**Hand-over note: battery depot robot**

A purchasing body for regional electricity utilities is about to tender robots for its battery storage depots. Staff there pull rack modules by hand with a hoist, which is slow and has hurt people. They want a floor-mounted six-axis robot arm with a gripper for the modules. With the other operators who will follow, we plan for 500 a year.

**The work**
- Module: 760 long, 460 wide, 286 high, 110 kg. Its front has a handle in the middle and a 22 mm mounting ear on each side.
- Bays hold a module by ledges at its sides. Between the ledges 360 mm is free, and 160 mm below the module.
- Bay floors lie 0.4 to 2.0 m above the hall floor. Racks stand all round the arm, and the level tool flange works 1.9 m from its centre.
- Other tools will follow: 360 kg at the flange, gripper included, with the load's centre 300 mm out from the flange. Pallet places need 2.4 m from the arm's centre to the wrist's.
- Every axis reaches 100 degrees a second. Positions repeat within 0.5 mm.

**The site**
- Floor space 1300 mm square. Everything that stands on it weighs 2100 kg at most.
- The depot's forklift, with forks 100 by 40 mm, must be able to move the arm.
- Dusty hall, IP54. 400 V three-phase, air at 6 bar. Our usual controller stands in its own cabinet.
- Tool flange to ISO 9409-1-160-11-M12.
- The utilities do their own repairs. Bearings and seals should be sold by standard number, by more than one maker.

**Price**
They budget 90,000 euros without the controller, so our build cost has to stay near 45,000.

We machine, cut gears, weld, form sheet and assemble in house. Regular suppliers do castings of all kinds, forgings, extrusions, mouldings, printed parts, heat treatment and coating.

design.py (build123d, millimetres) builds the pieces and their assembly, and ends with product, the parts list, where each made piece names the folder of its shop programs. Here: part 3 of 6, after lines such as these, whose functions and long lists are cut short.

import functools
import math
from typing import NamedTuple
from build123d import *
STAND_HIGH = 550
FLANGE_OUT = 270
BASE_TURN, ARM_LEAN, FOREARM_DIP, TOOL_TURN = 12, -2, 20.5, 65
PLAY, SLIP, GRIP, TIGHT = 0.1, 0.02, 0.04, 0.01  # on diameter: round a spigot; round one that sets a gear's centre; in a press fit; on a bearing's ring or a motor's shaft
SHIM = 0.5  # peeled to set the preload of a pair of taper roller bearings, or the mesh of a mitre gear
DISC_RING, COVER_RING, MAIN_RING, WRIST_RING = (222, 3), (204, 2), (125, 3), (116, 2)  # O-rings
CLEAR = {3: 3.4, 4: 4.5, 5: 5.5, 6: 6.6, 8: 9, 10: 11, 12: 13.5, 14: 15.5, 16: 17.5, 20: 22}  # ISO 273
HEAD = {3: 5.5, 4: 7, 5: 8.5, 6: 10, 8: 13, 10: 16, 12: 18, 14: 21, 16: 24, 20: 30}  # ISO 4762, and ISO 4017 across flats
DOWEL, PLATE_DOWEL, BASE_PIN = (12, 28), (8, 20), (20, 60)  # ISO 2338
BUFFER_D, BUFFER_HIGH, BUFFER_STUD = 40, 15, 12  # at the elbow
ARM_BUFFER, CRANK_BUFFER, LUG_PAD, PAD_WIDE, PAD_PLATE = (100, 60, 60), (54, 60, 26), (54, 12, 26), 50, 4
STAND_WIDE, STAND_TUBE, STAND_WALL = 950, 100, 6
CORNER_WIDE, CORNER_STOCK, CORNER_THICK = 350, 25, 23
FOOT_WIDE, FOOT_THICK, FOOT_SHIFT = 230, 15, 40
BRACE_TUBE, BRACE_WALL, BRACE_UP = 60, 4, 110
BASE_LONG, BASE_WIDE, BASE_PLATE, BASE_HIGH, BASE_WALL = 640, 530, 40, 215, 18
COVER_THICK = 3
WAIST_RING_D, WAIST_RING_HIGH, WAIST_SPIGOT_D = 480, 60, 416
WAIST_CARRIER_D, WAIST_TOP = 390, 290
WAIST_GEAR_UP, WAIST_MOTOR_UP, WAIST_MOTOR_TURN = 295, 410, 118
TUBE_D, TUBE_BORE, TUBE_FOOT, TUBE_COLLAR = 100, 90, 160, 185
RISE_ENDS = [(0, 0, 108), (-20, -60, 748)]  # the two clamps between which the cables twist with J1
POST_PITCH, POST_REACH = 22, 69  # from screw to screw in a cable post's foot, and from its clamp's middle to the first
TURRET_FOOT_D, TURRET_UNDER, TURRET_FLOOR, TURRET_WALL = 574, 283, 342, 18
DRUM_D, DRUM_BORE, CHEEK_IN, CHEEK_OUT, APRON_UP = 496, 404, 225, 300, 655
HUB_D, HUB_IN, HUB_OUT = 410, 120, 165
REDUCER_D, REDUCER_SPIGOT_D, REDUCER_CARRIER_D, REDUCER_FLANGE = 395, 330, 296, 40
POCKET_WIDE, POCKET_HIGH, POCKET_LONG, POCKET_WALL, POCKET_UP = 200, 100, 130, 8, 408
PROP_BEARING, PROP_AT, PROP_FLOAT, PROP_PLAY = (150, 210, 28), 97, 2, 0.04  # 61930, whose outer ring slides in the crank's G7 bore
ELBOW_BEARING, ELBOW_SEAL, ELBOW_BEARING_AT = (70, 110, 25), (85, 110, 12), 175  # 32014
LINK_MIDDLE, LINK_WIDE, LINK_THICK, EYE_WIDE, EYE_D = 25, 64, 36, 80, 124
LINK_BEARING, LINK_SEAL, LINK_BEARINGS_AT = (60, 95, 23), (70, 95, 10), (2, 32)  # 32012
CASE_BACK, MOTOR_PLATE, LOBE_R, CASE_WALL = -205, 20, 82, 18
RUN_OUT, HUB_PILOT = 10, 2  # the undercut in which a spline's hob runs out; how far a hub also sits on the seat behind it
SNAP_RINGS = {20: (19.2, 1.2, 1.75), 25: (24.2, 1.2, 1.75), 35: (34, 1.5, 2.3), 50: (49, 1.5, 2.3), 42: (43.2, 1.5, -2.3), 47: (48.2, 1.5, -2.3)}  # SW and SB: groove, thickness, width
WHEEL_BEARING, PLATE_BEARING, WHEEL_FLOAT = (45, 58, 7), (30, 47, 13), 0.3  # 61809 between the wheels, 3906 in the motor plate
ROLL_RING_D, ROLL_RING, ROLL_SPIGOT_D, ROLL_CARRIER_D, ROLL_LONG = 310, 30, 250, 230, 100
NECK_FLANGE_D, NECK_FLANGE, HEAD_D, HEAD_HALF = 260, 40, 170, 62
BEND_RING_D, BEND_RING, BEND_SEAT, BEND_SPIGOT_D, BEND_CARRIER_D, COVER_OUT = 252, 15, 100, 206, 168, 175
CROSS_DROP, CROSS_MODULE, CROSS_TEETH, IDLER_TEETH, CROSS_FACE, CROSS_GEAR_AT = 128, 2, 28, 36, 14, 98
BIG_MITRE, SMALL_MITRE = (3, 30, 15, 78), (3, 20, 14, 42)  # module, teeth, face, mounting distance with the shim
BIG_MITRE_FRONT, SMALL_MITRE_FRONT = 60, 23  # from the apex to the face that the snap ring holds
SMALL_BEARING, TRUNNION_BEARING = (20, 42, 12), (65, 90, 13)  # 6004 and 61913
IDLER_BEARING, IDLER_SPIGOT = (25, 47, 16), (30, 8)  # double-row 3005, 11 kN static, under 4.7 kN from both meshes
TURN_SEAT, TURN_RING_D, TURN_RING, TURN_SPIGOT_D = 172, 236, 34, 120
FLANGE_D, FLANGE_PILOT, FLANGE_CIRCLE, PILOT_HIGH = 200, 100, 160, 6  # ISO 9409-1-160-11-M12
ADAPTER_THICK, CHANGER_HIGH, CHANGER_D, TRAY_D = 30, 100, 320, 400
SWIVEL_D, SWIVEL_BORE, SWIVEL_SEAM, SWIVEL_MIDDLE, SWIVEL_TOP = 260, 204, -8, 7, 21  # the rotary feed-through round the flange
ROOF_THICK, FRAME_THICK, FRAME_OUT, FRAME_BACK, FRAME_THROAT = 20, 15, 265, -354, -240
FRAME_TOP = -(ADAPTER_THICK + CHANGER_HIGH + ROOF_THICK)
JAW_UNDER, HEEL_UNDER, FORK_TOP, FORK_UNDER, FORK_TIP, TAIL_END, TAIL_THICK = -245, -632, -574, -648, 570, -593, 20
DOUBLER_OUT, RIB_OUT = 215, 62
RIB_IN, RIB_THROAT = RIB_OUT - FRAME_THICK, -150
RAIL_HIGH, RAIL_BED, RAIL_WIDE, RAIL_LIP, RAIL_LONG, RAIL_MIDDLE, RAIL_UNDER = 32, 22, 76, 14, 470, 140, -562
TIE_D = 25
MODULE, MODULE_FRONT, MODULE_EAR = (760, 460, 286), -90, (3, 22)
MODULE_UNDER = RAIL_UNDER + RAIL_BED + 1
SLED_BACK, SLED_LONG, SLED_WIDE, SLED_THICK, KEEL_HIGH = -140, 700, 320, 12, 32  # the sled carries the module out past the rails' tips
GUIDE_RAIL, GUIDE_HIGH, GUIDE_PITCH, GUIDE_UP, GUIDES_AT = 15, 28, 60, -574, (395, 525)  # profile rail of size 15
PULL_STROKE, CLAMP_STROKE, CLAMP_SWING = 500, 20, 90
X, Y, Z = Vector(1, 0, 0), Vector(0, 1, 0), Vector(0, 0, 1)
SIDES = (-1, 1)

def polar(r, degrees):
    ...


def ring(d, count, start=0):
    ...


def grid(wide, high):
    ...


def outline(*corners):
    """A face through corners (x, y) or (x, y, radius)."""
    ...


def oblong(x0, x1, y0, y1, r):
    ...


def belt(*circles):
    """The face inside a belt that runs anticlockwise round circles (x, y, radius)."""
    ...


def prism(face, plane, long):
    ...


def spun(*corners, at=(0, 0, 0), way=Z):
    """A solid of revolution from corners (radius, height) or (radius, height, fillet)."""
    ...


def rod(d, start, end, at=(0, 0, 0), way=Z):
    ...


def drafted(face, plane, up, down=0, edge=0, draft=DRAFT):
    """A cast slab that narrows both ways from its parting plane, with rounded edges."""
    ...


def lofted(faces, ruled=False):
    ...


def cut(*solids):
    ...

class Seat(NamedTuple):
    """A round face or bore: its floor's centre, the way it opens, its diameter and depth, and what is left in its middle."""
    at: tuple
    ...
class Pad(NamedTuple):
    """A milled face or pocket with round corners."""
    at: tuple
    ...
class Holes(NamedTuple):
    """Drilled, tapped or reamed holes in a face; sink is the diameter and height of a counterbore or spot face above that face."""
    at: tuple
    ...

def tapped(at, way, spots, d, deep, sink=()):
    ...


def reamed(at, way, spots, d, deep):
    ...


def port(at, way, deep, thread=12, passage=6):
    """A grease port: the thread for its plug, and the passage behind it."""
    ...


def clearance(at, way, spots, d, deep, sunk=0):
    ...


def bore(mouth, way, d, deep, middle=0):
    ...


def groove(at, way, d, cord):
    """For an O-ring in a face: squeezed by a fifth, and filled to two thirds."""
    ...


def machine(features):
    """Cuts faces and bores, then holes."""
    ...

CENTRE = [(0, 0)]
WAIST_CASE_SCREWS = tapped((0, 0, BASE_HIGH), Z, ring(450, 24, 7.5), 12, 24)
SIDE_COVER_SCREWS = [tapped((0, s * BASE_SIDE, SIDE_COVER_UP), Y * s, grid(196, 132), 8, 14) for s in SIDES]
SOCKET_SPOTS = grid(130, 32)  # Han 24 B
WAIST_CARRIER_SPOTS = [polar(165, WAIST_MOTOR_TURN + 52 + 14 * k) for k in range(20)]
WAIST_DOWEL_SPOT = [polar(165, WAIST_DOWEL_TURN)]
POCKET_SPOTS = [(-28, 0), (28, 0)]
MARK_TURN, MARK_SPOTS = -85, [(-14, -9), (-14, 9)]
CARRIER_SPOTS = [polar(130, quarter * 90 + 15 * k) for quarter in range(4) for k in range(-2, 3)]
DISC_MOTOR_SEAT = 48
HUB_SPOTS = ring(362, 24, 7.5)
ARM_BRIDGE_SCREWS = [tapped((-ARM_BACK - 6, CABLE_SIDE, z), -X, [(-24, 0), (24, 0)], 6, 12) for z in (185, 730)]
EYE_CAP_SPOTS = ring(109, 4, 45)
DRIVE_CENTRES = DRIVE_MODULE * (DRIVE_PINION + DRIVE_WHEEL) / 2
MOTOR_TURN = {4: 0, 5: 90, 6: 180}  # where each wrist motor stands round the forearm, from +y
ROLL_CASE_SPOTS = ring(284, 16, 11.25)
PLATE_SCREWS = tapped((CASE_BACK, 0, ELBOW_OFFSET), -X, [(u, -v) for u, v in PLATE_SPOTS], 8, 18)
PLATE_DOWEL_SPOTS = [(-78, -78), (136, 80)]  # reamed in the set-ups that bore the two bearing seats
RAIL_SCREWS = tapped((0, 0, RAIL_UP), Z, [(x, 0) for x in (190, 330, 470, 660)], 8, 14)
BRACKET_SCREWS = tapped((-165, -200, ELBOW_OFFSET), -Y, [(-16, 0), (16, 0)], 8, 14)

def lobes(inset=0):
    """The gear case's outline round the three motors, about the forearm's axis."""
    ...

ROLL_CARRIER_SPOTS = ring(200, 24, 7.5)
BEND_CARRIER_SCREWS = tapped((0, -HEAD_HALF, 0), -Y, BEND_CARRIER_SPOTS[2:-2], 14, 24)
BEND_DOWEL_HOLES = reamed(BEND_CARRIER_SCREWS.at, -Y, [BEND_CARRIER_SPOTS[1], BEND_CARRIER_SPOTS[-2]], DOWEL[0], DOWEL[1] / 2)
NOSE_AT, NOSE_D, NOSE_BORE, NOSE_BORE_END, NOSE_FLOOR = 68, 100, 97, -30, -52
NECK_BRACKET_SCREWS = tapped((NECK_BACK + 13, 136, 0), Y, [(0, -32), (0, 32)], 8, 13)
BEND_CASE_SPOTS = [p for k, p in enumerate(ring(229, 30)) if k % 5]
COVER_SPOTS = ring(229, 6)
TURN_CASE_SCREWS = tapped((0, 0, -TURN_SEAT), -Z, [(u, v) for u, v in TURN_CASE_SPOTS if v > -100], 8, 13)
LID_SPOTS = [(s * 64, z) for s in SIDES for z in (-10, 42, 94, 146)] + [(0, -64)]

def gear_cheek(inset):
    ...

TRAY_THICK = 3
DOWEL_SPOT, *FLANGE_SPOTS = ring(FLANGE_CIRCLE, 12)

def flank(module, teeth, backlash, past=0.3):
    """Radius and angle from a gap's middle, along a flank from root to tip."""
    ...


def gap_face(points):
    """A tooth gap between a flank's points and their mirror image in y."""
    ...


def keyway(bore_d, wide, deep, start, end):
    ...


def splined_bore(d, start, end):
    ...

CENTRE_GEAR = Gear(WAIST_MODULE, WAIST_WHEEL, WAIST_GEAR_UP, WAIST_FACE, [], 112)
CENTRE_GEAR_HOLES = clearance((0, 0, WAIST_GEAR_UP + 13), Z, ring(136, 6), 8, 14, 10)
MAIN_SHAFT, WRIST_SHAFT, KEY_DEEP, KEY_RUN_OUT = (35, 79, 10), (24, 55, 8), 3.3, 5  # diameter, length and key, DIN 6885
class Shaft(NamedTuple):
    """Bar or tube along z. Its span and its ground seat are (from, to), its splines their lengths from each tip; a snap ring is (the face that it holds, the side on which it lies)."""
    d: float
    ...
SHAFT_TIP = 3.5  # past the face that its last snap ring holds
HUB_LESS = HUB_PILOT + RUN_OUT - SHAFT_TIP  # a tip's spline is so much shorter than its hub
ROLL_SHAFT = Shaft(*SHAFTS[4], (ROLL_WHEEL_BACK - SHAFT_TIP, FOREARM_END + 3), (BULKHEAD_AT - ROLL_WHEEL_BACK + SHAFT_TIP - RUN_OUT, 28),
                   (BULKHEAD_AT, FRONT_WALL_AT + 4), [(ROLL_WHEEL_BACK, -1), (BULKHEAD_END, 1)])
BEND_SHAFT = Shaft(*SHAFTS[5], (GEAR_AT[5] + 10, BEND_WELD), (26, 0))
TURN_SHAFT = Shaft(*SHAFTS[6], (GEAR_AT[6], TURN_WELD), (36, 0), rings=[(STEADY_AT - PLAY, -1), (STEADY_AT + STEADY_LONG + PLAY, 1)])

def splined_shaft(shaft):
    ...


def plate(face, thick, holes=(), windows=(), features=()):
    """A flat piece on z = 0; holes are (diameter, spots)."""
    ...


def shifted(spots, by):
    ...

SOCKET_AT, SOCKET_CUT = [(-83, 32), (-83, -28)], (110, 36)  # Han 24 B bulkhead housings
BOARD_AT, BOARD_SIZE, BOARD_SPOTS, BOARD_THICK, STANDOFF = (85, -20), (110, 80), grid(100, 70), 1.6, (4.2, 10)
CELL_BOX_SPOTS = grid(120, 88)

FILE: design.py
def side_cover(*holes):
    return plate(oblong(-112, 112, -80, 80, 6), COVER_THICK, [(CLEAR[8], SIDE_COVER_SCREWS[0].spots), *holes])


def make_battery_cover():
    return side_cover((STANDOFF[0], CELL_BOX_SPOTS))


def make_side_cover():
    return side_cover()


def make_eye_cap():
    return plate(Face(Wire.make_circle(EYE_D / 2 - 1)), COVER_THICK, [(CLEAR[6], EYE_CAP_SPOTS)])


LID_THICK = 8
LID_GREASE = tapped((0, 0, 0), -Z, [(36, -26), (-36, 150)], 8, LID_THICK + 3)
LID_CLAMP_SPOT, STAY_SPOTS, STAY_THICK = (-10, -112), [(-14, -156), (14, -156)], 3
LID_THREADS = tapped((0, 0, 0), -Z, [(u, -v) for u, v in (LID_CLAMP_SPOT, *STAY_SPOTS)], 6, LID_THICK + 2)


def make_gear_lid():
    return plate(gear_cheek(2), LID_THICK, [(CLEAR[6], [(u, -v) for u, v in LID_SPOTS])], features=[LID_GREASE, LID_THREADS])


def make_swivel_stay():
    """It keeps the outer ring of the rotary feed-through from turning with the tool"""
    top, tip = STAY_SPOTS[0][1], SWIVEL_MIDDLE - FLANGE_OUT
    face = outline((24, top + 9, 4), (-24, top + 9, 4), (-24, top - 14, 10), (-11, tip - 10, 6), (11, tip - 10, 6), (24, top - 14, 10))
    return plate(face, STAY_THICK, [(CLEAR[6], [*STAY_SPOTS, (0, tip)])])


NECK_BRACKET_THICK, NECK_HOLDER = 6, (-125, 0)


def make_neck_bracket():
    """It holds the conduit's end between J4 and J5, behind the neck"""
    x = NECK_BRACKET_SCREWS.at[0]
    half = [(x - 14, 44, 6), (x + 14, 44, 6), (x + 50, 22, 30), (NECK_HOLDER[0] + 14, 17, 6)]
    face = outline(*half, *((u, -v, r) for u, v, r in half[::-1]))
    return plate(face, NECK_BRACKET_THICK, [(CLEAR[8], shifted(NECK_BRACKET_SCREWS.spots, (x, 0))), (CLEAR[6], [NECK_HOLDER])])


LEAD_BRACKET_THICK, LEAD_BRACKET_SPOTS, LEAD_TIE_AT = 2, [(-14, 0), (14, 0)], 32


def make_lead_bracket():
    """It lies across a wrist motor, and the coder's lead is tied to its end."""
    return plate(oblong(-39, 39, -18, 18, 3), LEAD_BRACKET_THICK, [(CLEAR[4], LEAD_BRACKET_SPOTS), (6, [(s * LEAD_TIE_AT, 0) for s in SIDES])])


MOTOR_SPOTS = {axis: polar(DRIVE_CENTRES, turn) for axis, turn in MOTOR_TURN.items()}
MOTOR_PLATE_HOLES = clearance((0, 0, 9), -Z, PLATE_SCREWS.spots, 8, MOTOR_PLATE - 8, 10)
WRIST_MOTOR_SCREWS = tapped((0, 0, 0), -Z, [(u, -v) for at in MOTOR_SPOTS.values() for u, v in shifted(ring(145, 4), at)], 8, 14)
FINGER_AT = (-24, -50)
FINGER_SCREWS = tapped((*FINGER_AT, 0), -Z, [(0, 0), (0, POST_PITCH)], 6, 10)
MOTOR_PLATE_CUTS = [*(bore((u, v, MOTOR_PLATE), Z, 110, MOTOR_PLATE + 0.5, 70) for u, v in MOTOR_SPOTS.values()),
                    bore((0, 0, MOTOR_PLATE), Z, PLATE_BEARING[1] - TIGHT, PLATE_BEARING[2] + WHEEL_FLOAT), Seat((0, 0, MOTOR_PLATE - 15), Z, 41, 3),
                    *(groove((u, v, 0), -Z, *WRIST_RING) for u, v in MOTOR_SPOTS.values()), MOTOR_PLATE_HOLES, WRIST_MOTOR_SCREWS, FINGER_SCREWS,
                    reamed((0, 0, MOTOR_PLATE), Z, PLATE_DOWEL_SPOTS, PLATE_DOWEL[0] + SLIP, PLATE_DOWEL[1] / 2 + 1)]


def motor_plate_blank(*features):
    return plate(lobes(), MOTOR_PLATE, [(106, MOTOR_SPOTS.values())], features=features)


def make_motor_plate():
    return motor_plate_blank(*MOTOR_PLATE_CUTS)


BRACKET_THICK, BRACKET_AIR, BRACKET_BUS, BRACKET_HOLDERS = 4, (-285, 45), (-285, -20), [(-168, 45), (-155, 105)]


def make_elbow_bracket():
    face = outline((-325, -68, 6), (-125, -82, 6), (-135, 225, 6), (-195, 225, 6), (-195, 80, 10), (-322, 80, 6))
    holes = [(CLEAR[8], shifted(BRACKET_SCREWS.spots, BRACKET_SCREWS.at[::2])), (CLEAR[6], BRACKET_HOLDERS), (16.2, [BRACKET_AIR, BRACKET_BUS])]
    return plate(face, BRACKET_THICK, holes)


# ---------------------------------------------------------------- gripper plates, drawn as seen from the side
TIE_SPOTS, STAY_SPOT = [(-275, -232), (-140, -195), (0, -195), (140, -195), (-305, -490)], (-436, -490)
SPACER_SPOTS = [(-320, -550), (-255, -588), (-200, -604)]
ROOF_AT, RAIL_SCREWS_AT, CLAMP_PLATE_SPOTS, VALVE_UP = (-105, 35, 105), (-170, 0, 170), [(-310, -415), (-270, -415)], -380
RIB_MIDDLE, DOUBLER_MIDDLE = RIB_OUT - FRAME_THICK / 2, DOUBLER_OUT - FRAME_THICK / 2
WING_SPOTS = [(-100, RIB_MIDDLE), (110, RIB_MIDDLE), (320, RIB_MIDDLE), (-175, DOUBLER_MIDDLE)]
ROOF_THREADS = tapped((0, FRAME_TOP, FRAME_THICK / 2), Y, [(u, 0) for u in ROOF_AT], 8, 18)
FRAME_TIE_SPOTS, RIB_TIE_SPOT, LINER_SPOTS = [(-240, -614), (-343, -509)], (191, -637), [(x, -615) for x in (45, 161, 358)]
EYE_AT, EYE_SPOTS = (445, -584), [(-12, 0), (12, 0)]  # the sensor that sees the module through the sled
SIDE_FRAME_THREADS = [ROOF_THREADS, tapped((0, 0, FRAME_THICK), Z, CLAMP_PLATE_SPOTS + [(-170, -227), (-144, -227)], 10, FRAME_THICK + 3),
                      tapped((0, 0, FRAME_THICK), Z, FRAME_TIE_SPOTS, 6, FRAME_THICK + 2)]
DOUBLER_THREADS = [ROOF_THREADS, tapped((0, FORK_TOP, FRAME_THICK / 2), Y, [(WING_SPOTS[-1][0], 0)], 8, 15), tapped((0, 0, FRAME_THICK), Z, SPACER_SPOTS, 12, FRAME_THICK + 4)]
# ISO 15552, bore 40: the body's length and square, the screws' square, the spigots, the rod's shoulder and thread, and the ports
PULLER_LONG, PULLER_SQUARE, PULLER_SPOTS, PULLER_SPIGOT, ROD_OUT, ROD_THREAD, PORT_IN = 105 + PULL_STROKE, 54, grid(38, 38), (35, 4), 30, 24, 14
PULLER_UP, PULLER_BACK, TAIL_TOP = -612, TAIL_END + TAIL_THICK, 86
TAIL_SPOTS = [(TAIL_END + TAIL_THICK / 2, z) for z in (-545, -620)]
GUIDE_SPOTS = grid(26, 26)
GUARD_THICK, GUARD_SPOTS = 3, [(-526, -560), (-335, -630), (-186, -560)]
RIB_THREADS = [ROOF_THREADS, tapped((FRAME_BACK, VALVE_UP, FRAME_THICK / 2), -X, [(-35, 0), (35, 0)], 8, 18),
               tapped((0, FORK_TOP, FRAME_THICK / 2), Y, [(u, 0) for u, _ in WING_SPOTS[:-1]], 8, 15),
               *(tapped((0, 0, FRAME_THICK), Z, spots, d, FRAME_THICK + 2) for spots, d in (([RIB_TIE_SPOT], 6), (shifted(EYE_SPOTS, EYE_AT) + GUARD_SPOTS, 4)))]


def c_frame(*lower):
    """A jaw over the module, and what goes round from the back to the throat."""
    return outline((FRAME_BACK, -250, 10), *lower, (140, JAW_UNDER, 8), (175, -210, 8), (175, FRAME_TOP, 4), (-245, FRAME_TOP, 10))


def short_frame(top, *toe):
    """A frame that ends in a toe under the module's front corner."""
    return c_frame((FRAME_BACK, -550, 10), (-292, HEEL_UNDER, 10), (-205, -624, 20), *toe, (-220, top, 10), (FRAME_THROAT, -497, 30),
                   (FRAME_THROAT, -305, 30), (-217, JAW_UNDER, 16))


def make_side_frame():
    face = short_frame(RAIL_UNDER, (-84, -582, 6), (-84, RAIL_UNDER, 4))
    return plate(face, FRAME_THICK, [(CLEAR[12], TIE_SPOTS + SPACER_SPOTS)], features=SIDE_FRAME_THREADS)


def make_doubler():
    faces = [short_frame(FORK_TOP, (-150, -604, 6), (-150, FORK_TOP, 4)), belt((*STAY_SPOT, 17), (-322, -541, 17))]
    return plate(faces, FRAME_THICK, [(TIE_D + 0.5, TIE_SPOTS), (CLEAR[12], [STAY_SPOT])], [belt((-412, -501, 6), (-358, -525, 6))], DOUBLER_THREADS)


def make_rib():
    """One tine of the fork; its tail holds the puller, and its tip the sled's guides."""
    crest = GUIDE_UP + 20
    face = c_frame((FRAME_BACK, -455, 10), (-440, -455, 220), (TAIL_END, -523, 16), (TAIL_END, FORK_UNDER, 12), (325, FORK_UNDER, 200), (FORK_TIP, -612, 8), (FORK_TIP, crest, 4),
                   (365, crest, 4), (345, FORK_TOP, 4), (RIB_THROAT, FORK_TOP, 20), (RIB_THROAT, JAW_UNDER, 30))
    port = PULLER_BACK + PORT_IN
    windows = [outline((-513, -612, 10), (-340, -612, 10), (-445, -511, 24), (-513, -544, 14)), outline((-310, -566, 8), (-254, -626, 8), (-194, -566, 8)),
               oblong(port - 9, port + 9, PULLER_UP - 13, PULLER_UP + 29, 8)]
    holes = [(CLEAR[12], [*TIE_SPOTS, STAY_SPOT]), (CLEAR[8], TAIL_SPOTS + LINER_SPOTS), (CLEAR[4], [p for x in GUIDES_AT for p in shifted(GUIDE_SPOTS, (x, GUIDE_UP))])]
    return plate(face, FRAME_THICK, holes, windows, RIB_THREADS)


def make_tail_guard():
    """It shuts a rib's windows from inside, beside the puller; its switches are set through the slots."""
    face = outline((-538, -640, 6), (-176, -640, 6), (-176, -545, 6), (-330, -545, 20), (-400, -504, 20), (-480, -504, 20), (-538, -530, 6))
    slots = [belt((-503, -576, 3), (-378, -576, 3)), belt((-290, -578, 7), (-208, -578, 7))]
    return plate(face, GUARD_THICK, [(CLEAR[4], GUARD_SPOTS), (5, [(-472, -553), (-450, -553)])], slots)


FRAME_MIDDLES = [s * (out - FRAME_THICK / 2) for out in (FRAME_OUT, DOUBLER_OUT, RIB_OUT) for s in SIDES]
HANGER_SPOTS, HANGER_DOWEL_SPOTS, PILLAR_SPOTS = grid(80, 250) + grid(160, 200), ring(260, 2), [(-84, -190), (-76, -232), (52, -190)]
ROOF_HOLES = clearance((0, 0, ROOF_THICK - 10), Z, [(u, v) for u in ROOF_AT for v in FRAME_MIDDLES], 8, ROOF_THICK - 9, 11)


def roof_plate_blank(*features):
    return plate(oblong(-155, 175, -FRAME_OUT - 5, FRAME_OUT + 5, 6), ROOF_THICK, features=features)


ROOF_CUTS = [ROOF_HOLES, clearance((0, 0, ROOF_THICK), Z, HANGER_SPOTS, 12, ROOF_THICK + 1), clearance((0, 0, ROOF_THICK), Z, PILLAR_SPOTS, 8, ROOF_THICK + 1),
             reamed((0, 0, ROOF_THICK), Z, HANGER_DOWEL_SPOTS, DOWEL[0], ROOF_THICK + 2)]


def make_roof_plate():
    return roof_plate_blank(*ROOF_CUTS)


TRAY_SPOTS, TRAY_TIES = ring(282, 3, 75), (-60, -100, -140)  # its screws; where the hoses are tied to its rim, in degrees


def make_hose_tray():
    """A ring on the changer's top, round the adapter."""
    return plate(Face(Wire.make_circle(TRAY_D / 2)), TRAY_THICK, [(SWIVEL_BORE, CENTRE), (CLEAR[6], [*TRAY_SPOTS, *(polar(TRAY_D / 2 - 14, turn) for turn in TRAY_TIES)])])


SMALL_THICK, VALVE_SPOTS, BACK_SPOTS = 8, shifted(grid(310, 60), (31, -15)), grid(2 * RIB_MIDDLE, 70)
VALVE_THREADS = tapped((0, 0, SMALL_THICK), Z, VALVE_SPOTS, 6, SMALL_THICK + 2)
CLAMP_AT, CLAMP_SPOTS = (-217, CLAMP_PLATE_SPOTS[0][1]), grid(24, 36)
CLAMP_THREADS = tapped((*CLAMP_AT, SMALL_THICK), Z, CLAMP_SPOTS, 6, SMALL_THICK + 2)
READER_AT, LASER_AT, SENSOR_SPOTS = (-36, -236), (70, -232), [(-20, 0), (20, 0)]
TAIL_THREADS = [tapped((s * RIB_IN, 0, TAIL_THICK / 2), X * s, [(z - PULLER_UP, 0) for _, z in TAIL_SPOTS], 8, 17) for s in SIDES]
TAIL_STUD, TAIL_STUD_THREAD = (12, 50), tapped((0, 51, 0), -Z, CENTRE, 12, TAIL_THICK + 4)
# The puller's air passes a flow control on the tail plate's top, and leaves by its inner face
THROTTLE_THREADS = tapped((0, TAIL_TOP, TAIL_THICK / 2), Y, [(0, 0), (18, 0)], 8, 9)
TAIL_PORTS = Holes((0, TAIL_TOP - 14, TAIL_THICK), Z, THROTTLE_THREADS.spots, 5, 12)
TAIL_HOLES = [*TAIL_THREADS, TAIL_STUD_THREAD, THROTTLE_THREADS, TAIL_PORTS]
LINER_THICK = 15
LINER_THREADS = tapped((0, 0, LINER_THICK), Z, LINER_SPOTS, 8, LINER_THICK + 3)

def make_tine_liner():
    """Stiffens a tine from inside"""
    return plate(oblong(25, 380, -630, -597, 6), LINER_THICK, features=[LINER_THREADS])


def make_tail_plate():
    return plate(oblong(-RIB_IN, RIB_IN, -34, TAIL_TOP, 2), TAIL_THICK, [(PULLER_SPIGOT[0] + 0.5, CENTRE), (CLEAR[6], PULLER_SPOTS)], features=TAIL_HOLES)


def make_valve_plate():
    return plate(oblong(-140, 198, -58, 84, 6), SMALL_THICK, [(CLEAR[8], BACK_SPOTS)], features=[VALVE_THREADS])


def make_clamp_plate():
    return plate(oblong(-340, -192, CLAMP_AT[1] - 50, CLAMP_AT[1] + 50, 6), SMALL_THICK, [(CLEAR[10], CLAMP_PLATE_SPOTS)], features=[CLAMP_THREADS])


def make_sensor_shelf():
    holes = [(CLEAR[8], PILLAR_SPOTS), (CLEAR[6], shifted(SENSOR_SPOTS, READER_AT) + shifted(SENSOR_SPOTS, LASER_AT))]
    return plate(oblong(-96, 112, -262, -180, 6), SMALL_THICK, holes)


WING_THICK = RAIL_UNDER - FORK_TOP
WING_THREADS = tapped((RAIL_MIDDLE, DOUBLER_MIDDLE, WING_THICK), Z, [(u, 0) for u in RAIL_SCREWS_AT], 8, WING_THICK + 3)


def make_wing():
    """Carries a slide rail, from the rib and the doubler's toe"""
    face = outline((-120, RIB_IN, 6), (338, RIB_IN, 6), (338, 222, 6), (-195, 222, 6), (-195, 180, 20))
    return plate(face, WING_THICK, [(CLEAR[8], WING_SPOTS)], [oblong(x, x + 150, 90, 165, 25) for x in (-70, 140)], [WING_THREADS])


SLIDE_RAIL_HOLES = Holes((0, 0, RAIL_BED - 12), Z, [(u, 0) for u in RAIL_SCREWS_AT], CLEAR[8], RAIL_BED - 11, sink=(18, 13))
SLIDE_RAIL_CUTS = [Pad((0, -RAIL_LIP, RAIL_BED), Z, RAIL_LONG + 24, RAIL_WIDE, RAIL_HIGH - RAIL_BED), SLIDE_RAIL_HOLES]


def make_slide_rail():
    """A bed that keeps the module from rocking, and a lip that guides its side."""
    return plate(Face.make_rect(RAIL_LONG, RAIL_WIDE), RAIL_HIGH, features=SLIDE_RAIL_CUTS)


# the sled: a plate on a keel with a rail on each side, a hook for the module's handle, and a lug for the puller's rod
KEEL_HALF, SLED_UNDER = RIB_IN - GUIDE_HIGH, MODULE_UNDER - SLED_THICK
HOOK_THICK, HOOK_HIGH, HOOK_SPOTS, HANDLE_UP = 12, 66, [(-80, 0), (80, 0)], (40, 58)
LUG_THICK, LUG_AT, LUG_TOP, LUG_SPOTS = 15, PULLER_BACK + PULLER_LONG + ROD_OUT, SLED_UNDER - KEEL_HIGH - PULLER_UP, [(-10, 0), (10, 0)]
GUIDE_RAIL_SPOTS = [(SLED_BACK + 20 + GUIDE_PITCH * k, 0) for k in range(12)]
SLED_HOLES = clearance((0, 0, SLED_THICK - 7), Z, [(x + GUIDE_PITCH / 2, 0) for x, _ in GUIDE_RAIL_SPOTS[:-1]], 6, SLED_THICK - 6, 8)
SLED_LUG_HOLES = SLED_HOLES._replace(spots=[(LUG_AT + LUG_THICK / 2, u) for u, _ in LUG_SPOTS])
SLED_CUTS = [SLED_HOLES, SLED_LUG_HOLES, clearance((MODULE_FRONT - HOOK_THICK / 2, 0, SLED_THICK), Z, [p[::-1] for p in HOOK_SPOTS], 8, SLED_THICK + 1)]
KEEL_HOLES = [tapped((0, 0, 0), Z, SLED_HOLES.spots, 6, 17), clearance((0, 0, 0), Z, SLED_LUG_HOLES.spots, 6, KEEL_HIGH + 1),
              *(tapped((0, s * KEEL_HALF, GUIDE_UP - SLED_UNDER), Y * s, GUIDE_RAIL_SPOTS, 4, 12) for s in SIDES)]
HOOK_THREADS, LUG_THREADS = tapped((0, 0, HOOK_THICK / 2), -Y, HOOK_SPOTS, 8, 15), tapped((0, LUG_TOP, LUG_THICK / 2), Y, LUG_SPOTS, 6, 15)


def sled_blank(*features):
    return plate(oblong(SLED_BACK, SLED_BACK + SLED_LONG, -SLED_WIDE / 2, SLED_WIDE / 2, 20), SLED_THICK, [(30, [(EYE_AT[0], -RIB_OUT - 6)])], features=features)


def make_sled():
    return sled_blank(*SLED_CUTS)


def make_keel():
    with BuildPart() as keel:
        with BuildSketch(Plane.YZ.offset(SLED_BACK)):
            Rectangle(2 * KEEL_HALF, KEEL_HIGH, align=(Align.CENTER, Align.MAX))
        extrude(amount=SLED_LONG)
        machine(KEEL_HOLES)
    return keel.part


def make_hook():
    """Its tongue goes right through the handle."""
    half = [(95, 0, 2), (95, 26, 4), (40, HANDLE_UP[0] - 4, 20), (15, HANDLE_UP[0] - 4, 3), (15, HANDLE_UP[1], 3), (10, HOOK_HIGH, 3)]
    return plate(outline(*half, *((-u, v, r) for u, v, r in half[::-1])), HOOK_THICK, features=[HOOK_THREADS])


def make_rod_lug():
    return plate(oblong(-KEEL_HALF, KEEL_HALF, -20, LUG_TOP, 2), LUG_THICK, [(13, CENTRE)], features=[LUG_THREADS])


TIE_LONG, STAY_LONG, SPACER_LONG, PILLAR_LONG = FRAME_OUT - FRAME_THICK - RIB_OUT, DOUBLER_OUT - FRAME_THICK - RIB_OUT, FRAME_OUT - FRAME_THICK - DOUBLER_OUT, 54
SPACER_WALL, PILLAR_D = 6, 16


def bar_threads(long, d=12, deep=23):
    return [tapped((0, 0, 0), -Z, CENTRE, d, deep), tapped((0, 0, long), Z, CENTRE, d, deep)]


PILLAR_THREADS = bar_threads(PILLAR_LONG, 8, 17)


def make_tie_bar():
    return plate(Face(Wire.make_circle(TIE_D / 2)), TIE_LONG, features=bar_threads(TIE_LONG))


def make_stay_bar():
    return plate(Face(Wire.make_circle(TIE_D / 2)), STAY_LONG, features=bar_threads(STAY_LONG))


def make_frame_spacer():
    return plate(Face(Wire.make_circle(TIE_D / 2)), SPACER_LONG, [(TIE_D - 2 * SPACER_WALL, CENTRE)])


def make_pillar():
    return plate(Face(Wire.make_circle(PILLAR_D / 2)), PILLAR_LONG, features=PILLAR_THREADS)


# ================================================================ bent strips
class Strip(NamedTuple):
    """A strip that lies on z = 0 along -x, and bends up at x = 0. Holes (x, y, d) are given in the flat, beyond the bend from its end."""
    foot: float
    leg: float
    wide: float
    thick: float
    angle: float
    holes: list

    @property
    def radius(self):
        return 1.5 * self.thick

    @property
    def leg_place(self):
        return Pos(0, 0, self.radius + self.thick) * Rot(0, -self.angle, 0) * Pos(0, 0, -self.radius - self.thick)


def bent(strip):
    w, t = strip.wide, strip.thick
    with BuildPart() as piece:
        with BuildSketch(Plane.YZ):
            Rectangle(w, t, align=(Align.CENTER, Align.MIN))
        revolve(axis=Axis((0, 0, strip.radius + t), -Y), revolution_arc=strip.angle)
        Box(strip.foot, w, t, align=(Align.MAX, Align.CENTER, Align.MIN))
        with Locations(strip.leg_place):
            Box(strip.leg, w, t, align=(Align.MIN, Align.CENTER, Align.MIN))
        for x, y, d in strip.holes:
            with Locations((strip.leg_place if x > 0 else Location()) * Pos(x, y, 0)):
                Cylinder(d / 2, 2.5 * t, mode=Mode.SUBTRACT)
    return piece.part


RAIL_BEND, RAIL_HOLDERS = 712, (-462, -177, 75, 240)
CONDUIT_RAIL = Strip(580, 275, 80, 4, 33, [(x - RAIL_BEND, 0, CLEAR[8]) for x, _ in RAIL_SCREWS.spots] + [(x, 0, CLEAR[6]) for x in RAIL_HOLDERS])
POST_SPOTS = [(-18 - POST_PITCH, 0), (-18, 0)]
POST_THICK = 8
POST_HOLDERS = [188, *(clamp[2] - floor - 2.5 * POST_THICK for clamp, floor in zip(RISE_ENDS, (BASE_WALL, TURRET_FLOOR)))]
CABLE_FINGER = Strip(52, 45, 24, 4, 90, [(*p, CLEAR[6]) for p in POST_SPOTS])
CABLE_POST, FLOOR_POST, RISER_POST = (Strip(52, at + 20, 40, POST_THICK, 90, [(*p, 7) for p in (*POST_SPOTS, (at, 0))]) for at in POST_HOLDERS)
ZERO_MARK = Strip(22, 40, 36, 3, 90, [(*p, CLEAR[5]) for p in MARK_SPOTS])


def make_conduit_rail():
    return bent(CONDUIT_RAIL)


def make_cable_post():
    return bent(CABLE_POST)


def make_floor_post():
    return bent(FLOOR_POST)


def make_riser_post():
    return bent(RISER_POST)


def make_zero_mark():
    """Its edge shows J1's zero against the base."""
    return bent(ZERO_MARK)


def make_cable_finger():
    return bent(CABLE_FINGER)


def make_cable_bridge():
    return plate(oblong(-34, 34, -11, 11, 5), COVER_THICK, [(CLEAR[6], ARM_BRIDGE_SCREWS[0].spots), (8, [(-10, 0), (10, 0)])])


# ================================================================ tubes
LEG_LONG, BEAM_LONG = STAND_HIGH - CORNER_THICK - FOOT_THICK, STAND_WIDE - 2 * STAND_TUBE
POCKET_CUTS = [Pad((POCKET_WIDE / 2 - POCKET_WALL - 1, 0, 0), X, 46, 92, POCKET_WALL + 2, 23)]
POCKET_HOLES = clearance((-POCKET_WIDE / 2, 0, 0), -X, [p[::-1] for p in POCKET_SPOTS], 16, POCKET_WALL + 1)


def box_tube(wide, high, wall, long, *features):
    with BuildPart() as piece:
        with BuildSketch():
            RectangleRounded(wide, high, 2 * wall)
            RectangleRounded(wide - 2 * wall, high - 2 * wall, wall, mode=Mode.SUBTRACT)
        extrude(amount=long / 2, both=True)
        machine(features)
    return piece.part


def make_leg():
    return box_tube(STAND_TUBE, STAND_TUBE, STAND_WALL, LEG_LONG)


def make_beam():
    return box_tube(STAND_TUBE, STAND_TUBE, STAND_WALL, BEAM_LONG)


def make_brace():
    return box_tube(BRACE_TUBE, BRACE_TUBE, BRACE_WALL, BEAM_LONG)


def make_fork_pocket():
    return box_tube(POCKET_WIDE, POCKET_HIGH, POCKET_WALL, POCKET_LONG, *POCKET_CUTS, POCKET_HOLES)


# ================================================================ standard parts
DOWNWARD = (Align.CENTER, Align.CENTER, Align.MAX)
EARTH_WASHER = (11, 6.4, 0.7)  # DIN 6798 A, pressed flat


def polygon(across_flats, sides):
    return outline(*ring(across_flats / math.cos(math.pi / sides), sides, 180 / sides))


def unit(*solids, less=(), features=()):
    """A bought part from its outer forms."""
    with BuildPart() as piece:
        add(list(solids))
        if less:
            cut(*less)
        machine(features)
    return piece.part


def block(x0, x1, y0, y1, z0, z1, r=2):
    return prism(oblong(x0, x1, y0, y1, r), Plane.XY.offset(z0), z1 - z0)


def sleeve(d, bore_d, start, end):
    return spun((bore_d / 2, start), (d / 2, start), (d / 2, end), (bore_d / 2, end))


@functools.cache
def make_cap_screw(d, long):
    r = HEAD[d] / 2
    return unit(spun((0, -long), (d / 2, -long), (d / 2, 0), (r, 0), (r, 0.9 * d), (r - 0.1 * d, d), (0, d)),
                less=[prism(polygon(round(0.8 * d), 6), Plane.XY.offset(0.45 * d), d)])


@functools.cache
def make_bolt(d, long):
    return unit(rod(d, -long, 0), prism(polygon(HEAD[d], 6), Plane.XY, 0.625 * d))


def make_tail_stud():
    d, top = TAIL_STUD[0], TAIL_STUD[1] - TAIL_THICK
    return unit(rod(d, -TAIL_THICK, top), prism(polygon(HEAD[d], 6), Plane.XY, 10), less=[prism(polygon(d / 2, 6), Plane.XY.offset(top - d / 2), d / 2)])


def make_lock_nut(d, flats_high, high):
    return unit(prism(polygon(HEAD[d], 6), Plane.XY, flats_high), rod(0.9 * HEAD[d], 0, high), less=[rod(d, 0, high)])


def make_shim(d, bore_d, thick=SHIM):
    return unit(sleeve(d, bore_d, 0, thick))


def make_washer():
    return unit(sleeve(37, 21, 0, 3))


def make_slide_rail_washer():
    return unit(sleeve(16, 8.4, 0, 1.6))


def make_toothed_washer():
    d, bore_d, thick = EARTH_WASHER
    return plate(outline(*(polar(d / 2 - k % 2, 15 * k) for k in range(24))), thick, [(bore_d, CENTRE)])


def make_anchor():
    # The stud goes on into the concrete: 125 is usual, but the depth is still to be worked out for the depot's slab
    return unit(rod(16, -FOOT_THICK, 28), rod(34, 0, 3), prism(polygon(24, 6), Plane.XY.offset(3), 14))


def rollers(d, outside, wide, play):
    """The room that the rollers or balls take, in the bearings that alone hold a piece along its axis."""
    held = (PROP_BEARING, ELBOW_BEARING, LINK_BEARING, WHEEL_BEARING, PLATE_BEARING, IDLER_BEARING)
    return [sleeve(d + 0.75 * (outside - d) + play, d, 0.25 * wide - play, 0.75 * wide + play)] * ((d, outside, wide) in held)


def make_inner_ring(d, outside, wide):
    # Balls, rollers and cages are one with the rings
    r, rim, corner = d / 2, d / 2 + 0.16 * (outside - d), 0.04 * wide
    return unit(spun((r, corner), (r + corner, 0), (rim, 0), (rim, wide), (r + corner, wide), (r, wide - corner)), *rollers(d, outside, wide, 0))


def make_outer_ring(d, outside, wide):
    return unit(sleeve(outside, d + 0.32 * (outside - d) + 0.2, 0, wide), less=rollers(d, outside, wide, 0.05))


def make_snap_ring(d):
    groove_d, thick, wide = SNAP_RINGS[d]
    return unit(sleeve(*sorted((groove_d, groove_d + 2 * wide), reverse=True), 0, thick), less=[keyway(d, 2 if wide > 0 else 6, 5, 0, thick)])


def make_lip_seal(d, outside, wide):
    r, rim = d / 2, outside / 2
    return unit(spun((r + 1, 0), (rim, 0), (rim, wide), (rim - 2, wide), (rim - 2, 2), (r + 3, 2), (r + 3, wide - 1), (r + 1, wide - 1), (r, wide - 2.5)))


def make_o_ring(d, cord):
    """Drawn free; its groove, on z = 0, squeezes it by a fifth."""
    return unit(Solid.make_torus((d + cord) / 2, cord / 2, Plane.XY.offset(0.4 * cord)))


def make_buffer():
    return unit(spun((0, -BUFFER_STUD), (5, -BUFFER_STUD), (5, 0), (BUFFER_D / 2, 0), (BUFFER_D / 2, BUFFER_HIGH, 2), (0, BUFFER_HIGH)))


def make_pad(long, thick, pitch):
    return unit(block(-long / 2, long / 2, -PAD_WIDE / 2, PAD_WIDE / 2, 0, thick, 3), features=[clearance((0, 0, PAD_PLATE), Z, ring(pitch, 2), 6, PAD_PLATE + 1, thick)])


def make_port_plug():
    return unit(rod(8, -8, 0), less=[prism(polygon(4, 6), Plane.XY.offset(-4), 4)])


def make_grease_plug():
    return unit(rod(8, -8, 0), rod(12, 0, 3), less=[prism(polygon(4, 6), Plane.XY.offset(-1), 5)])


def make_nose_cap():
    return unit(rod(NOSE_D, 0, 10), less=[rod(NOSE_D - 6, 0, 7)])


def make_standoff():
    return unit(sleeve(STANDOFF[0], 3, 0, STANDOFF[1]))


def make_diamond_pin():
    """Beside a dowel or a spigot it only clocks: its head, ground under size beyond an undercut, is relieved toward them, along x."""
    d, long = DOWEL
    relieved = prism(outline((0.35 * d, 0), (0, 0.75 * d), (-0.35 * d, 0), (0, -0.75 * d)), Plane.XY, long)
    return unit(rod(d + 3 * TIGHT, 0, long / 2 - 1), rod(d - 1, 0, long / 2), unit(rod(d - 1, 0, long), rod(d - SLIP, long / 2 + 1, long - 1)) & relieved)


def make_dowel(d, long):
    return unit(rod(d, 0, long))


def mitre_gear(module, teeth, face, mounting, shaft_d, hub_d, nose_d, *recesses):
    """Its cone's apex is the origin, its hub lies toward +z."""
    cone, s, back = module * teeth / math.sqrt(2), math.sqrt(0.5), mounting - SHIM
    toe = 1 - face / cone
    spot = lambda height, f: (f * (cone + height) * s, f * (cone - height) * s)
    heel_root, toe_root = spot(-1.6 * module, 1), spot(-1.6 * module, toe)
    heel = [Vector(r * math.cos(a) * s, r * math.sin(a), (2 * cone - r * math.cos(a)) * s) for r, a in flank(module, teeth / s, PLAY / 2, 0.9)]
    gap = lofted([gap_face([p * f for p in heel]) for f in (toe - 0.05, 1.05)], ruled=True)
    with BuildPart() as gear:
        add(spun((0, toe_root[1]), toe_root, spot(module, toe), spot(module, 1), heel_root, (hub_d / 2, heel_root[1]),
                 (hub_d / 2, back - 1), (nose_d / 2, back - 1), (nose_d / 2, back), (0, back)))
        with PolarLocations(0, teeth, 180 / teeth):
            add(gap, mode=Mode.SUBTRACT)
        cut(*recesses, rod(shaft_d + SLIP, back - HUB_PILOT, back))
        cut(splined_bore(shaft_d, 0, back))
    return gear.part


BORE_RING_AT = SMALL_MITRE[3] - SNAP_RINGS[SMALL_BEARING[1]][1]


def make_large_mitre_gear():
    """Its front takes the bearing that locates the turn shaft."""
    d = SMALL_BEARING[1]
    return mitre_gear(*BIG_MITRE, BEND_SHAFT.d, 52, 41, rod(d - TIGHT, 0, SMALL_MITRE[3] + SMALL_BEARING[2]), rod(d - 2, 0, BIG_MITRE_FRONT),
                      rod(SNAP_RINGS[d][0], BORE_RING_AT - SLIP, SMALL_MITRE[3] + SLIP))


def make_small_mitre_gear():
    return mitre_gear(*SMALL_MITRE, TURN_SHAFT.d, 32, 26, rod(26, 0, SMALL_MITRE_FRONT))


# ================================================================ servo motors (flange on z = 0, shaft toward -z, sockets toward -y)
class Motor(NamedTuple):
    square: float
    long: float
    flange: float
    pilot: float
    circle: float
    screw: int
    shaft: float
    shaft_long: float
    key: float
    socket: tuple  # how far the power socket stands out, and how far from the flange
    cap: float

    @property
    def centre_thread(self):
        """DIN 332 D"""
        return tapped((0, 0, -self.shaft_long), -Z, CENTRE, self.screw, round(2.35 * self.screw))

    @property
    def power_socket(self):
        return 0, -self.square / 2 - self.socket[0], self.socket[1]

    @property
    def coder_socket(self):
        return 0, -0.3 * self.square - self.socket[0] + 2, self.long + self.cap + 12


MAIN_MOTOR = Motor(174, 222, 18, 114.3, 200, 12, *MAIN_SHAFT, (20, 187), 20)
WRIST_MOTOR = Motor(128, 165, 14, 110, 145, 8, *WRIST_SHAFT, (6, 148), 6)
LEAD_BRACKET_SCREWS = tapped((0, (1 - WRIST_MOTOR.square) / 2, 90), -Y, LEAD_BRACKET_SPOTS, 4, 7)


def make_motor_frame(m, *features):
    half = m.square / 2
    with BuildPart() as frame:
        add(block(-half, half, -half, half, 0, m.flange, 0.11 * m.square))
        add(prism(polygon(m.square - 1, 8), Plane.XY, m.long))
        Cylinder((m.pilot - SLIP) / 2, 3, align=DOWNWARD)
        add(rod(26, -24, 0, m.power_socket, -Y))
        cut(rod(m.square - 20, m.flange + 6, m.long - 12), rod(m.shaft + 5.1, -3, m.long))
        machine([clearance((0, 0, m.flange), Z, ring(m.circle, 4, 45), m.screw, m.flange + 1), *features])
    return frame.part


def make_motor_stator(m):
    return unit(sleeve(m.square - 20, 0.55 * m.square + 1.5, m.flange + 20, m.long - 75), sleeve(m.square - 32, 0.55 * m.square + 8, m.flange + 8, m.long - 63))


def make_motor_brake(m):
    return unit(sleeve(m.square - 34, m.shaft + 12, m.long - 56, m.long - 12), less=[rod(m.square - 50, m.long - 48.2, m.long - 41.8)])


def make_motor_coder(m):
    root = m.long + m.cap - 2
    with BuildPart() as coder:
        add(drafted(polygon(m.square, 8), Plane.XY.offset(m.long), m.cap, edge=2, draft=6))
        add(drafted(oblong(*(f * m.square for f in (-0.26, 0.26, -0.3, 0.26)), 0.16 * m.square), Plane.XY.offset(root), 28, edge=5, draft=5))
        add([block(-0.33 * m.square, 0.33 * m.square, v - 1.5, v + 1.5, root, root + 9, 1) for v in (0.08 * m.square * k for k in range(-2, 3))])
        add(rod(16, -24, 0, m.coder_socket, -Y))
        cut(rod(0.36 * m.square, m.long, m.long + 26))
    return coder.part


def make_motor_rotor(m):
    return unit(rod(m.shaft, -m.shaft_long, 0), rod(m.shaft + 5, -3, m.long - 2), rod(0.55 * m.square, m.flange + 20, m.long - 75),
                rod(m.square - 54, m.long - 48, m.long - 42), rod(10, 0, m.long + 14), rod(0.3 * m.square, m.long + 12, m.long + 14),
                keyway(m.shaft, m.key, 3, 5 - m.shaft_long, -10), features=[m.centre_thread])


# ================================================================ cycloidal reducers: case, carrier and input, each with its main bearings
WAIST_CASE_HOLES = clearance((0, 0, BASE_HIGH + WAIST_RING_HIGH - 14), Z, WAIST_CASE_SCREWS.spots, 12, WAIST_RING_HIGH - 13, 15)
WAIST_CARRIER_THREADS = tapped((0, 0, WAIST_TOP), Z, WAIST_CARRIER_SPOTS, 16, 32)
WAIST_INPUT_THREADS = tapped((0, 0, WAIST_GEAR_UP), Z, CENTRE_GEAR_HOLES.spots, 8, 16)
SHOULDER_CASE_HOLES = clearance((0, 0, HUB_OUT + REDUCER_FLANGE), Z, HUB_SPOTS, 16, REDUCER_FLANGE + 1)
SHOULDER_CARRIER_THREADS = tapped((0, 0, CHEEK_OUT), Z, CARRIER_SPOTS, 16, 30)
INPUT_BOLT_HOLE = clearance((0, 0, HUB_OUT + 9), -Z, CENTRE, 12, 96, 19)
ROLL_CASE_HOLES = clearance((0, 0, ROLL_RING), Z, ROLL_CASE_SPOTS, 12, ROLL_RING + 1)
ROLL_CARRIER_THREADS = tapped((0, 0, ROLL_LONG), Z, ROLL_CARRIER_SPOTS, 10, 20)
BEND_CASE_HOLES = clearance((0, 0, BEND_SEAT + 6), Z, BEND_CASE_SPOTS, 8, 7, 10)
BEND_CARRIER_HOLES = Holes((0, 0, HEAD_HALF + 69), Z, BEND_CARRIER_SCREWS.spots, CLEAR[14], 70, sink=(HEAD[14] + 1, 20))
TURN_CASE_HOLES = clearance((0, 0, TURN_SEAT + TURN_RING), Z, TURN_CASE_SCREWS.spots, 8, TURN_RING + 1)
FLANGE_THREADS = tapped((0, 0, FLANGE_OUT), Z, FLANGE_SPOTS, 12, 19)
ROLL_OUTLET = port((*polar(131, 157.5), 72), Vector(*polar(1, 157.5)), 17)
GREASE_WAYS = Holes((0, 0, CHEEK_OUT), Z, ring(140, 3), 20, CHEEK_OUT - HUB_OUT + 10)  # past a shoulder reducer's crankshafts


def race(d, middle, play=0):
    """The room that the balls of a reducer's bearing pair take, round a diameter."""
    return sleeve(d + 10 + 2 * play, d - 2, middle - 10 - play, middle + 10 + play)


def make_waist_case():
    bore_d = WAIST_CARRIER_D + PLAY
    return unit(sleeve(WAIST_RING_D, bore_d, BASE_HIGH, BASE_HIGH + WAIST_RING_HIGH), sleeve(WAIST_SPIGOT_D - PLAY, bore_d, TUBE_FOOT + 5, BASE_HIGH),
                less=[race(WAIST_CARRIER_D, 240, PLAY / 2)], features=[WAIST_CASE_HOLES])


def make_waist_carrier():
    return unit(sleeve(WAIST_CARRIER_D - PLAY, TUBE_D, TUBE_FOOT, WAIST_TOP), race(WAIST_CARRIER_D, 240),
                less=[rod(156.2, TUBE_COLLAR, WAIST_TOP), race(156, 265, PLAY / 2)], features=[WAIST_CARRIER_THREADS, reamed((0, 0, WAIST_TOP), Z, WAIST_DOWEL_SPOT, DOWEL[0], DOWEL[1] / 2)])


def make_waist_input():
    return unit(sleeve(156, TUBE_D + 4, TUBE_COLLAR + PLAY, WAIST_GEAR_UP), sleeve(CENTRE_GEAR.bore - SLIP, TUBE_D + 4, WAIST_GEAR_UP, WAIST_GEAR_UP + 10), race(156, 265),
                features=[WAIST_INPUT_THREADS])


def make_shoulder_case():
    bore_d = REDUCER_CARRIER_D + PLAY
    return unit(sleeve(REDUCER_D, bore_d, HUB_OUT, HUB_OUT + REDUCER_FLANGE), sleeve(REDUCER_SPIGOT_D - PLAY, bore_d, HUB_OUT - 9, CHEEK_OUT - 15),
                sleeve(REDUCER_SPIGOT_D - PLAY, 38, HUB_OUT - 9, HUB_OUT - 6), less=[race(REDUCER_CARRIER_D, 225, PLAY / 2)], features=[SHOULDER_CASE_HOLES, GREASE_WAYS])


def make_shoulder_carrier():
    return unit(sleeve(REDUCER_CARRIER_D - PLAY, 38, HUB_OUT - 5, CHEEK_OUT), race(REDUCER_CARRIER_D, 225), less=[rod(58, 255, CHEEK_OUT)], features=[SHOULDER_CARRIER_THREADS, GREASE_WAYS])


def make_shoulder_input():
    top, m = CHEEK_OUT + DISC_MOTOR_SEAT, MAIN_MOTOR
    return unit(rod(36, HUB_OUT - 9, 260), rod(56, 258, top - 8), less=[rod(m.shaft - TIGHT, top - m.shaft_long, top), keyway(m.shaft, m.key, KEY_DEEP, top - m.shaft_long, top)],
                features=[INPUT_BOLT_HOLE])


def make_roll_case():
    bore_d = ROLL_CARRIER_D + PLAY
    return unit(sleeve(ROLL_SPIGOT_D - PLAY, bore_d, -8, 0), sleeve(ROLL_RING_D, bore_d, 0, ROLL_RING), sleeve(262, bore_d, ROLL_RING, ROLL_LONG - 8),
                less=[race(ROLL_CARRIER_D, 50, PLAY / 2)], features=[ROLL_CASE_HOLES, *ROLL_OUTLET])


def make_roll_carrier():
    return unit(sleeve(ROLL_CARRIER_D - PLAY, 70.2, -4, ROLL_LONG), race(ROLL_CARRIER_D, 50), less=[race(70, 35, PLAY / 2)], features=[ROLL_CARRIER_THREADS])


def make_roll_input():
    return unit(rod(70, -23, 70), race(70, 35), less=[splined_bore(ROLL_SHAFT.d, -23, 70)])


def make_bend_case():
    bore_d, top = BEND_CARRIER_D + 2 * PLAY, BEND_SEAT + BEND_RING
    return unit(sleeve(BEND_SPIGOT_D - PLAY, bore_d, 70, BEND_SEAT), sleeve(BEND_RING_D, bore_d, BEND_SEAT, top), sleeve(198 - PLAY, bore_d, top, top + 7),
                sleeve(186, bore_d, top, 154), sleeve(186, 43, 151, 154), less=[race(BEND_CARRIER_D, 95, PLAY / 2)],
                features=[Holes((0, 0, 154), Z, ring(140, 18, 10 - FOREARM_DIP), HEAD[14] + 1, 3), BEND_CASE_HOLES, clearance((0, 0, top), Z, COVER_SPOTS, 8, BEND_RING + 1)])


def make_bend_carrier():
    return unit(sleeve(BEND_CARRIER_D, 42.2, HEAD_HALF, 150), sleeve(100 - PLAY, 60, HEAD_HALF - 5, HEAD_HALF), race(BEND_CARRIER_D, 95),
                less=[rod(60, 50, BIG_MITRE[3] + 2)], features=[BEND_CARRIER_HOLES, reamed((0, 0, HEAD_HALF), -Z, BEND_DOWEL_HOLES.spots, DOWEL[0] + SLIP, DOWEL[1] / 2 + 1)])


def stub_input(d, shoulder_d, front, shoulder, end):
    """A reducer's input shaft, splined and grooved for its mitre gear."""
    return unit(splined_shaft(Shaft(d, 0, (front - SHAFT_TIP, end), (shoulder - front - HUB_LESS, 0), (shoulder - HUB_PILOT, end), [(front, -1)])), rod(shoulder_d, shoulder, end))


def make_bend_input():
    return stub_input(BEND_SHAFT.d, 42, BIG_MITRE_FRONT, BIG_MITRE[3], 154)


def make_turn_case():
    return unit(sleeve(TURN_SPIGOT_D - PLAY, 36, TURN_SEAT - 5, TURN_SEAT), sleeve(TURN_RING_D, 30.2, TURN_SEAT, TURN_SEAT + TURN_RING),
                sleeve(FLANGE_D - 2, 100, TURN_SEAT, 241), less=[rod(176.2, 186, 250), race(176, 220, PLAY / 2)], features=[TURN_CASE_HOLES])


def make_tool_flange():
    return unit(rod(176, 186.1, 243), race(176, 220), rod(FLANGE_D, 243, FLANGE_OUT), less=[rod(32, 180, 236), rod(FLANGE_PILOT, FLANGE_OUT - 8, FLANGE_OUT)],
                features=[FLANGE_THREADS, reamed(FLANGE_THREADS.at, Z, [DOWEL_SPOT], DOWEL[0] + SLIP, DOWEL[1] / 2 + 1)])


def make_turn_input():
    return stub_input(TURN_SHAFT.d, 30, CROSS_DROP + SMALL_MITRE_FRONT, CROSS_DROP + SMALL_MITRE[3], 235)


# ================================================================ electrics and air
CONDUIT_D, HOLDER_UP, UNION_IN, UNION_OUT, TIE_MOUNT_HIGH = 42, 31, 20, 16, 14
HOLDER_THREAD = tapped((0, 0, 0), -Z, CENTRE, 6, 6.5)
CELL_D, CELL_LONG, CELL_PITCH = 34, 61, 36  # IEC LR20


def make_conduit_holder():
    return unit(rod(CONDUIT_D + 12, -12, 12, (0, 0, HOLDER_UP), X), block(-12, 12, -16, 16, 0, 14), less=[rod(CONDUIT_D, -13, 13, (0, 0, HOLDER_UP), X), rod(6, 0, 8)])


HOSES_D, HOSES_AT = 17, (0, 18, 13)  # the air hose and the bus cable in their braid, and their middle from the clamp's screw


def make_hose_clamp():
    return unit(rod(HOSES_D + 8, -9, 9, HOSES_AT, X), block(-9, 9, -9, HOSES_AT[1], 0, 3), less=[rod(HOSES_D, -10, 10, HOSES_AT, X)], features=[clearance((0, 0, 3), Z, CENTRE, 6, 4)])


def make_tie_mount():
    """A saddle for a cable tie."""
    return unit(block(-15, 15, -8, 8, 0, TIE_MOUNT_HIGH, 3), less=[block(-4, 4, -9, 9, 9.5, 12, 0.5)], features=[clearance((0, 0, 3), Z, CENTRE, 6, 4, TIE_MOUNT_HIGH)])


def make_panel_socket():
    w, h = SOCKET_CUT
    return unit(block(-70, 70, -22, 22, 0, 4, 4), block(-60, 60, -21, 21, 0, 28, 5), block(1 - w / 2, w / 2 - 1, 1 - h / 2, h / 2 - 1, -12, 0, 3),
                less=[block(-54, 54, -16, 16, 12, 28)], features=[clearance((0, 0, 4), Z, SOCKET_SPOTS, 4, 5)])


ENTRY_HIGH, ENTRY_HOLES = 17, {"base": (0, CONDUIT_D), "battery": (-40, 4)}


def make_cable_entry():
    """A split frame with a sealing grommet that grips each cable and earths its screen; those of the arm's harness are drawn as one"""
    return unit(block(-74, 74, -29, 29, 0, ENTRY_HIGH, 5), less=[rod(d, 0, ENTRY_HIGH, (x, 0, 0)) for x, d in ENTRY_HOLES.values()],
                features=[clearance((0, 0, ENTRY_HIGH), Z, SOCKET_SPOTS, 5, ENTRY_HIGH + 1)])
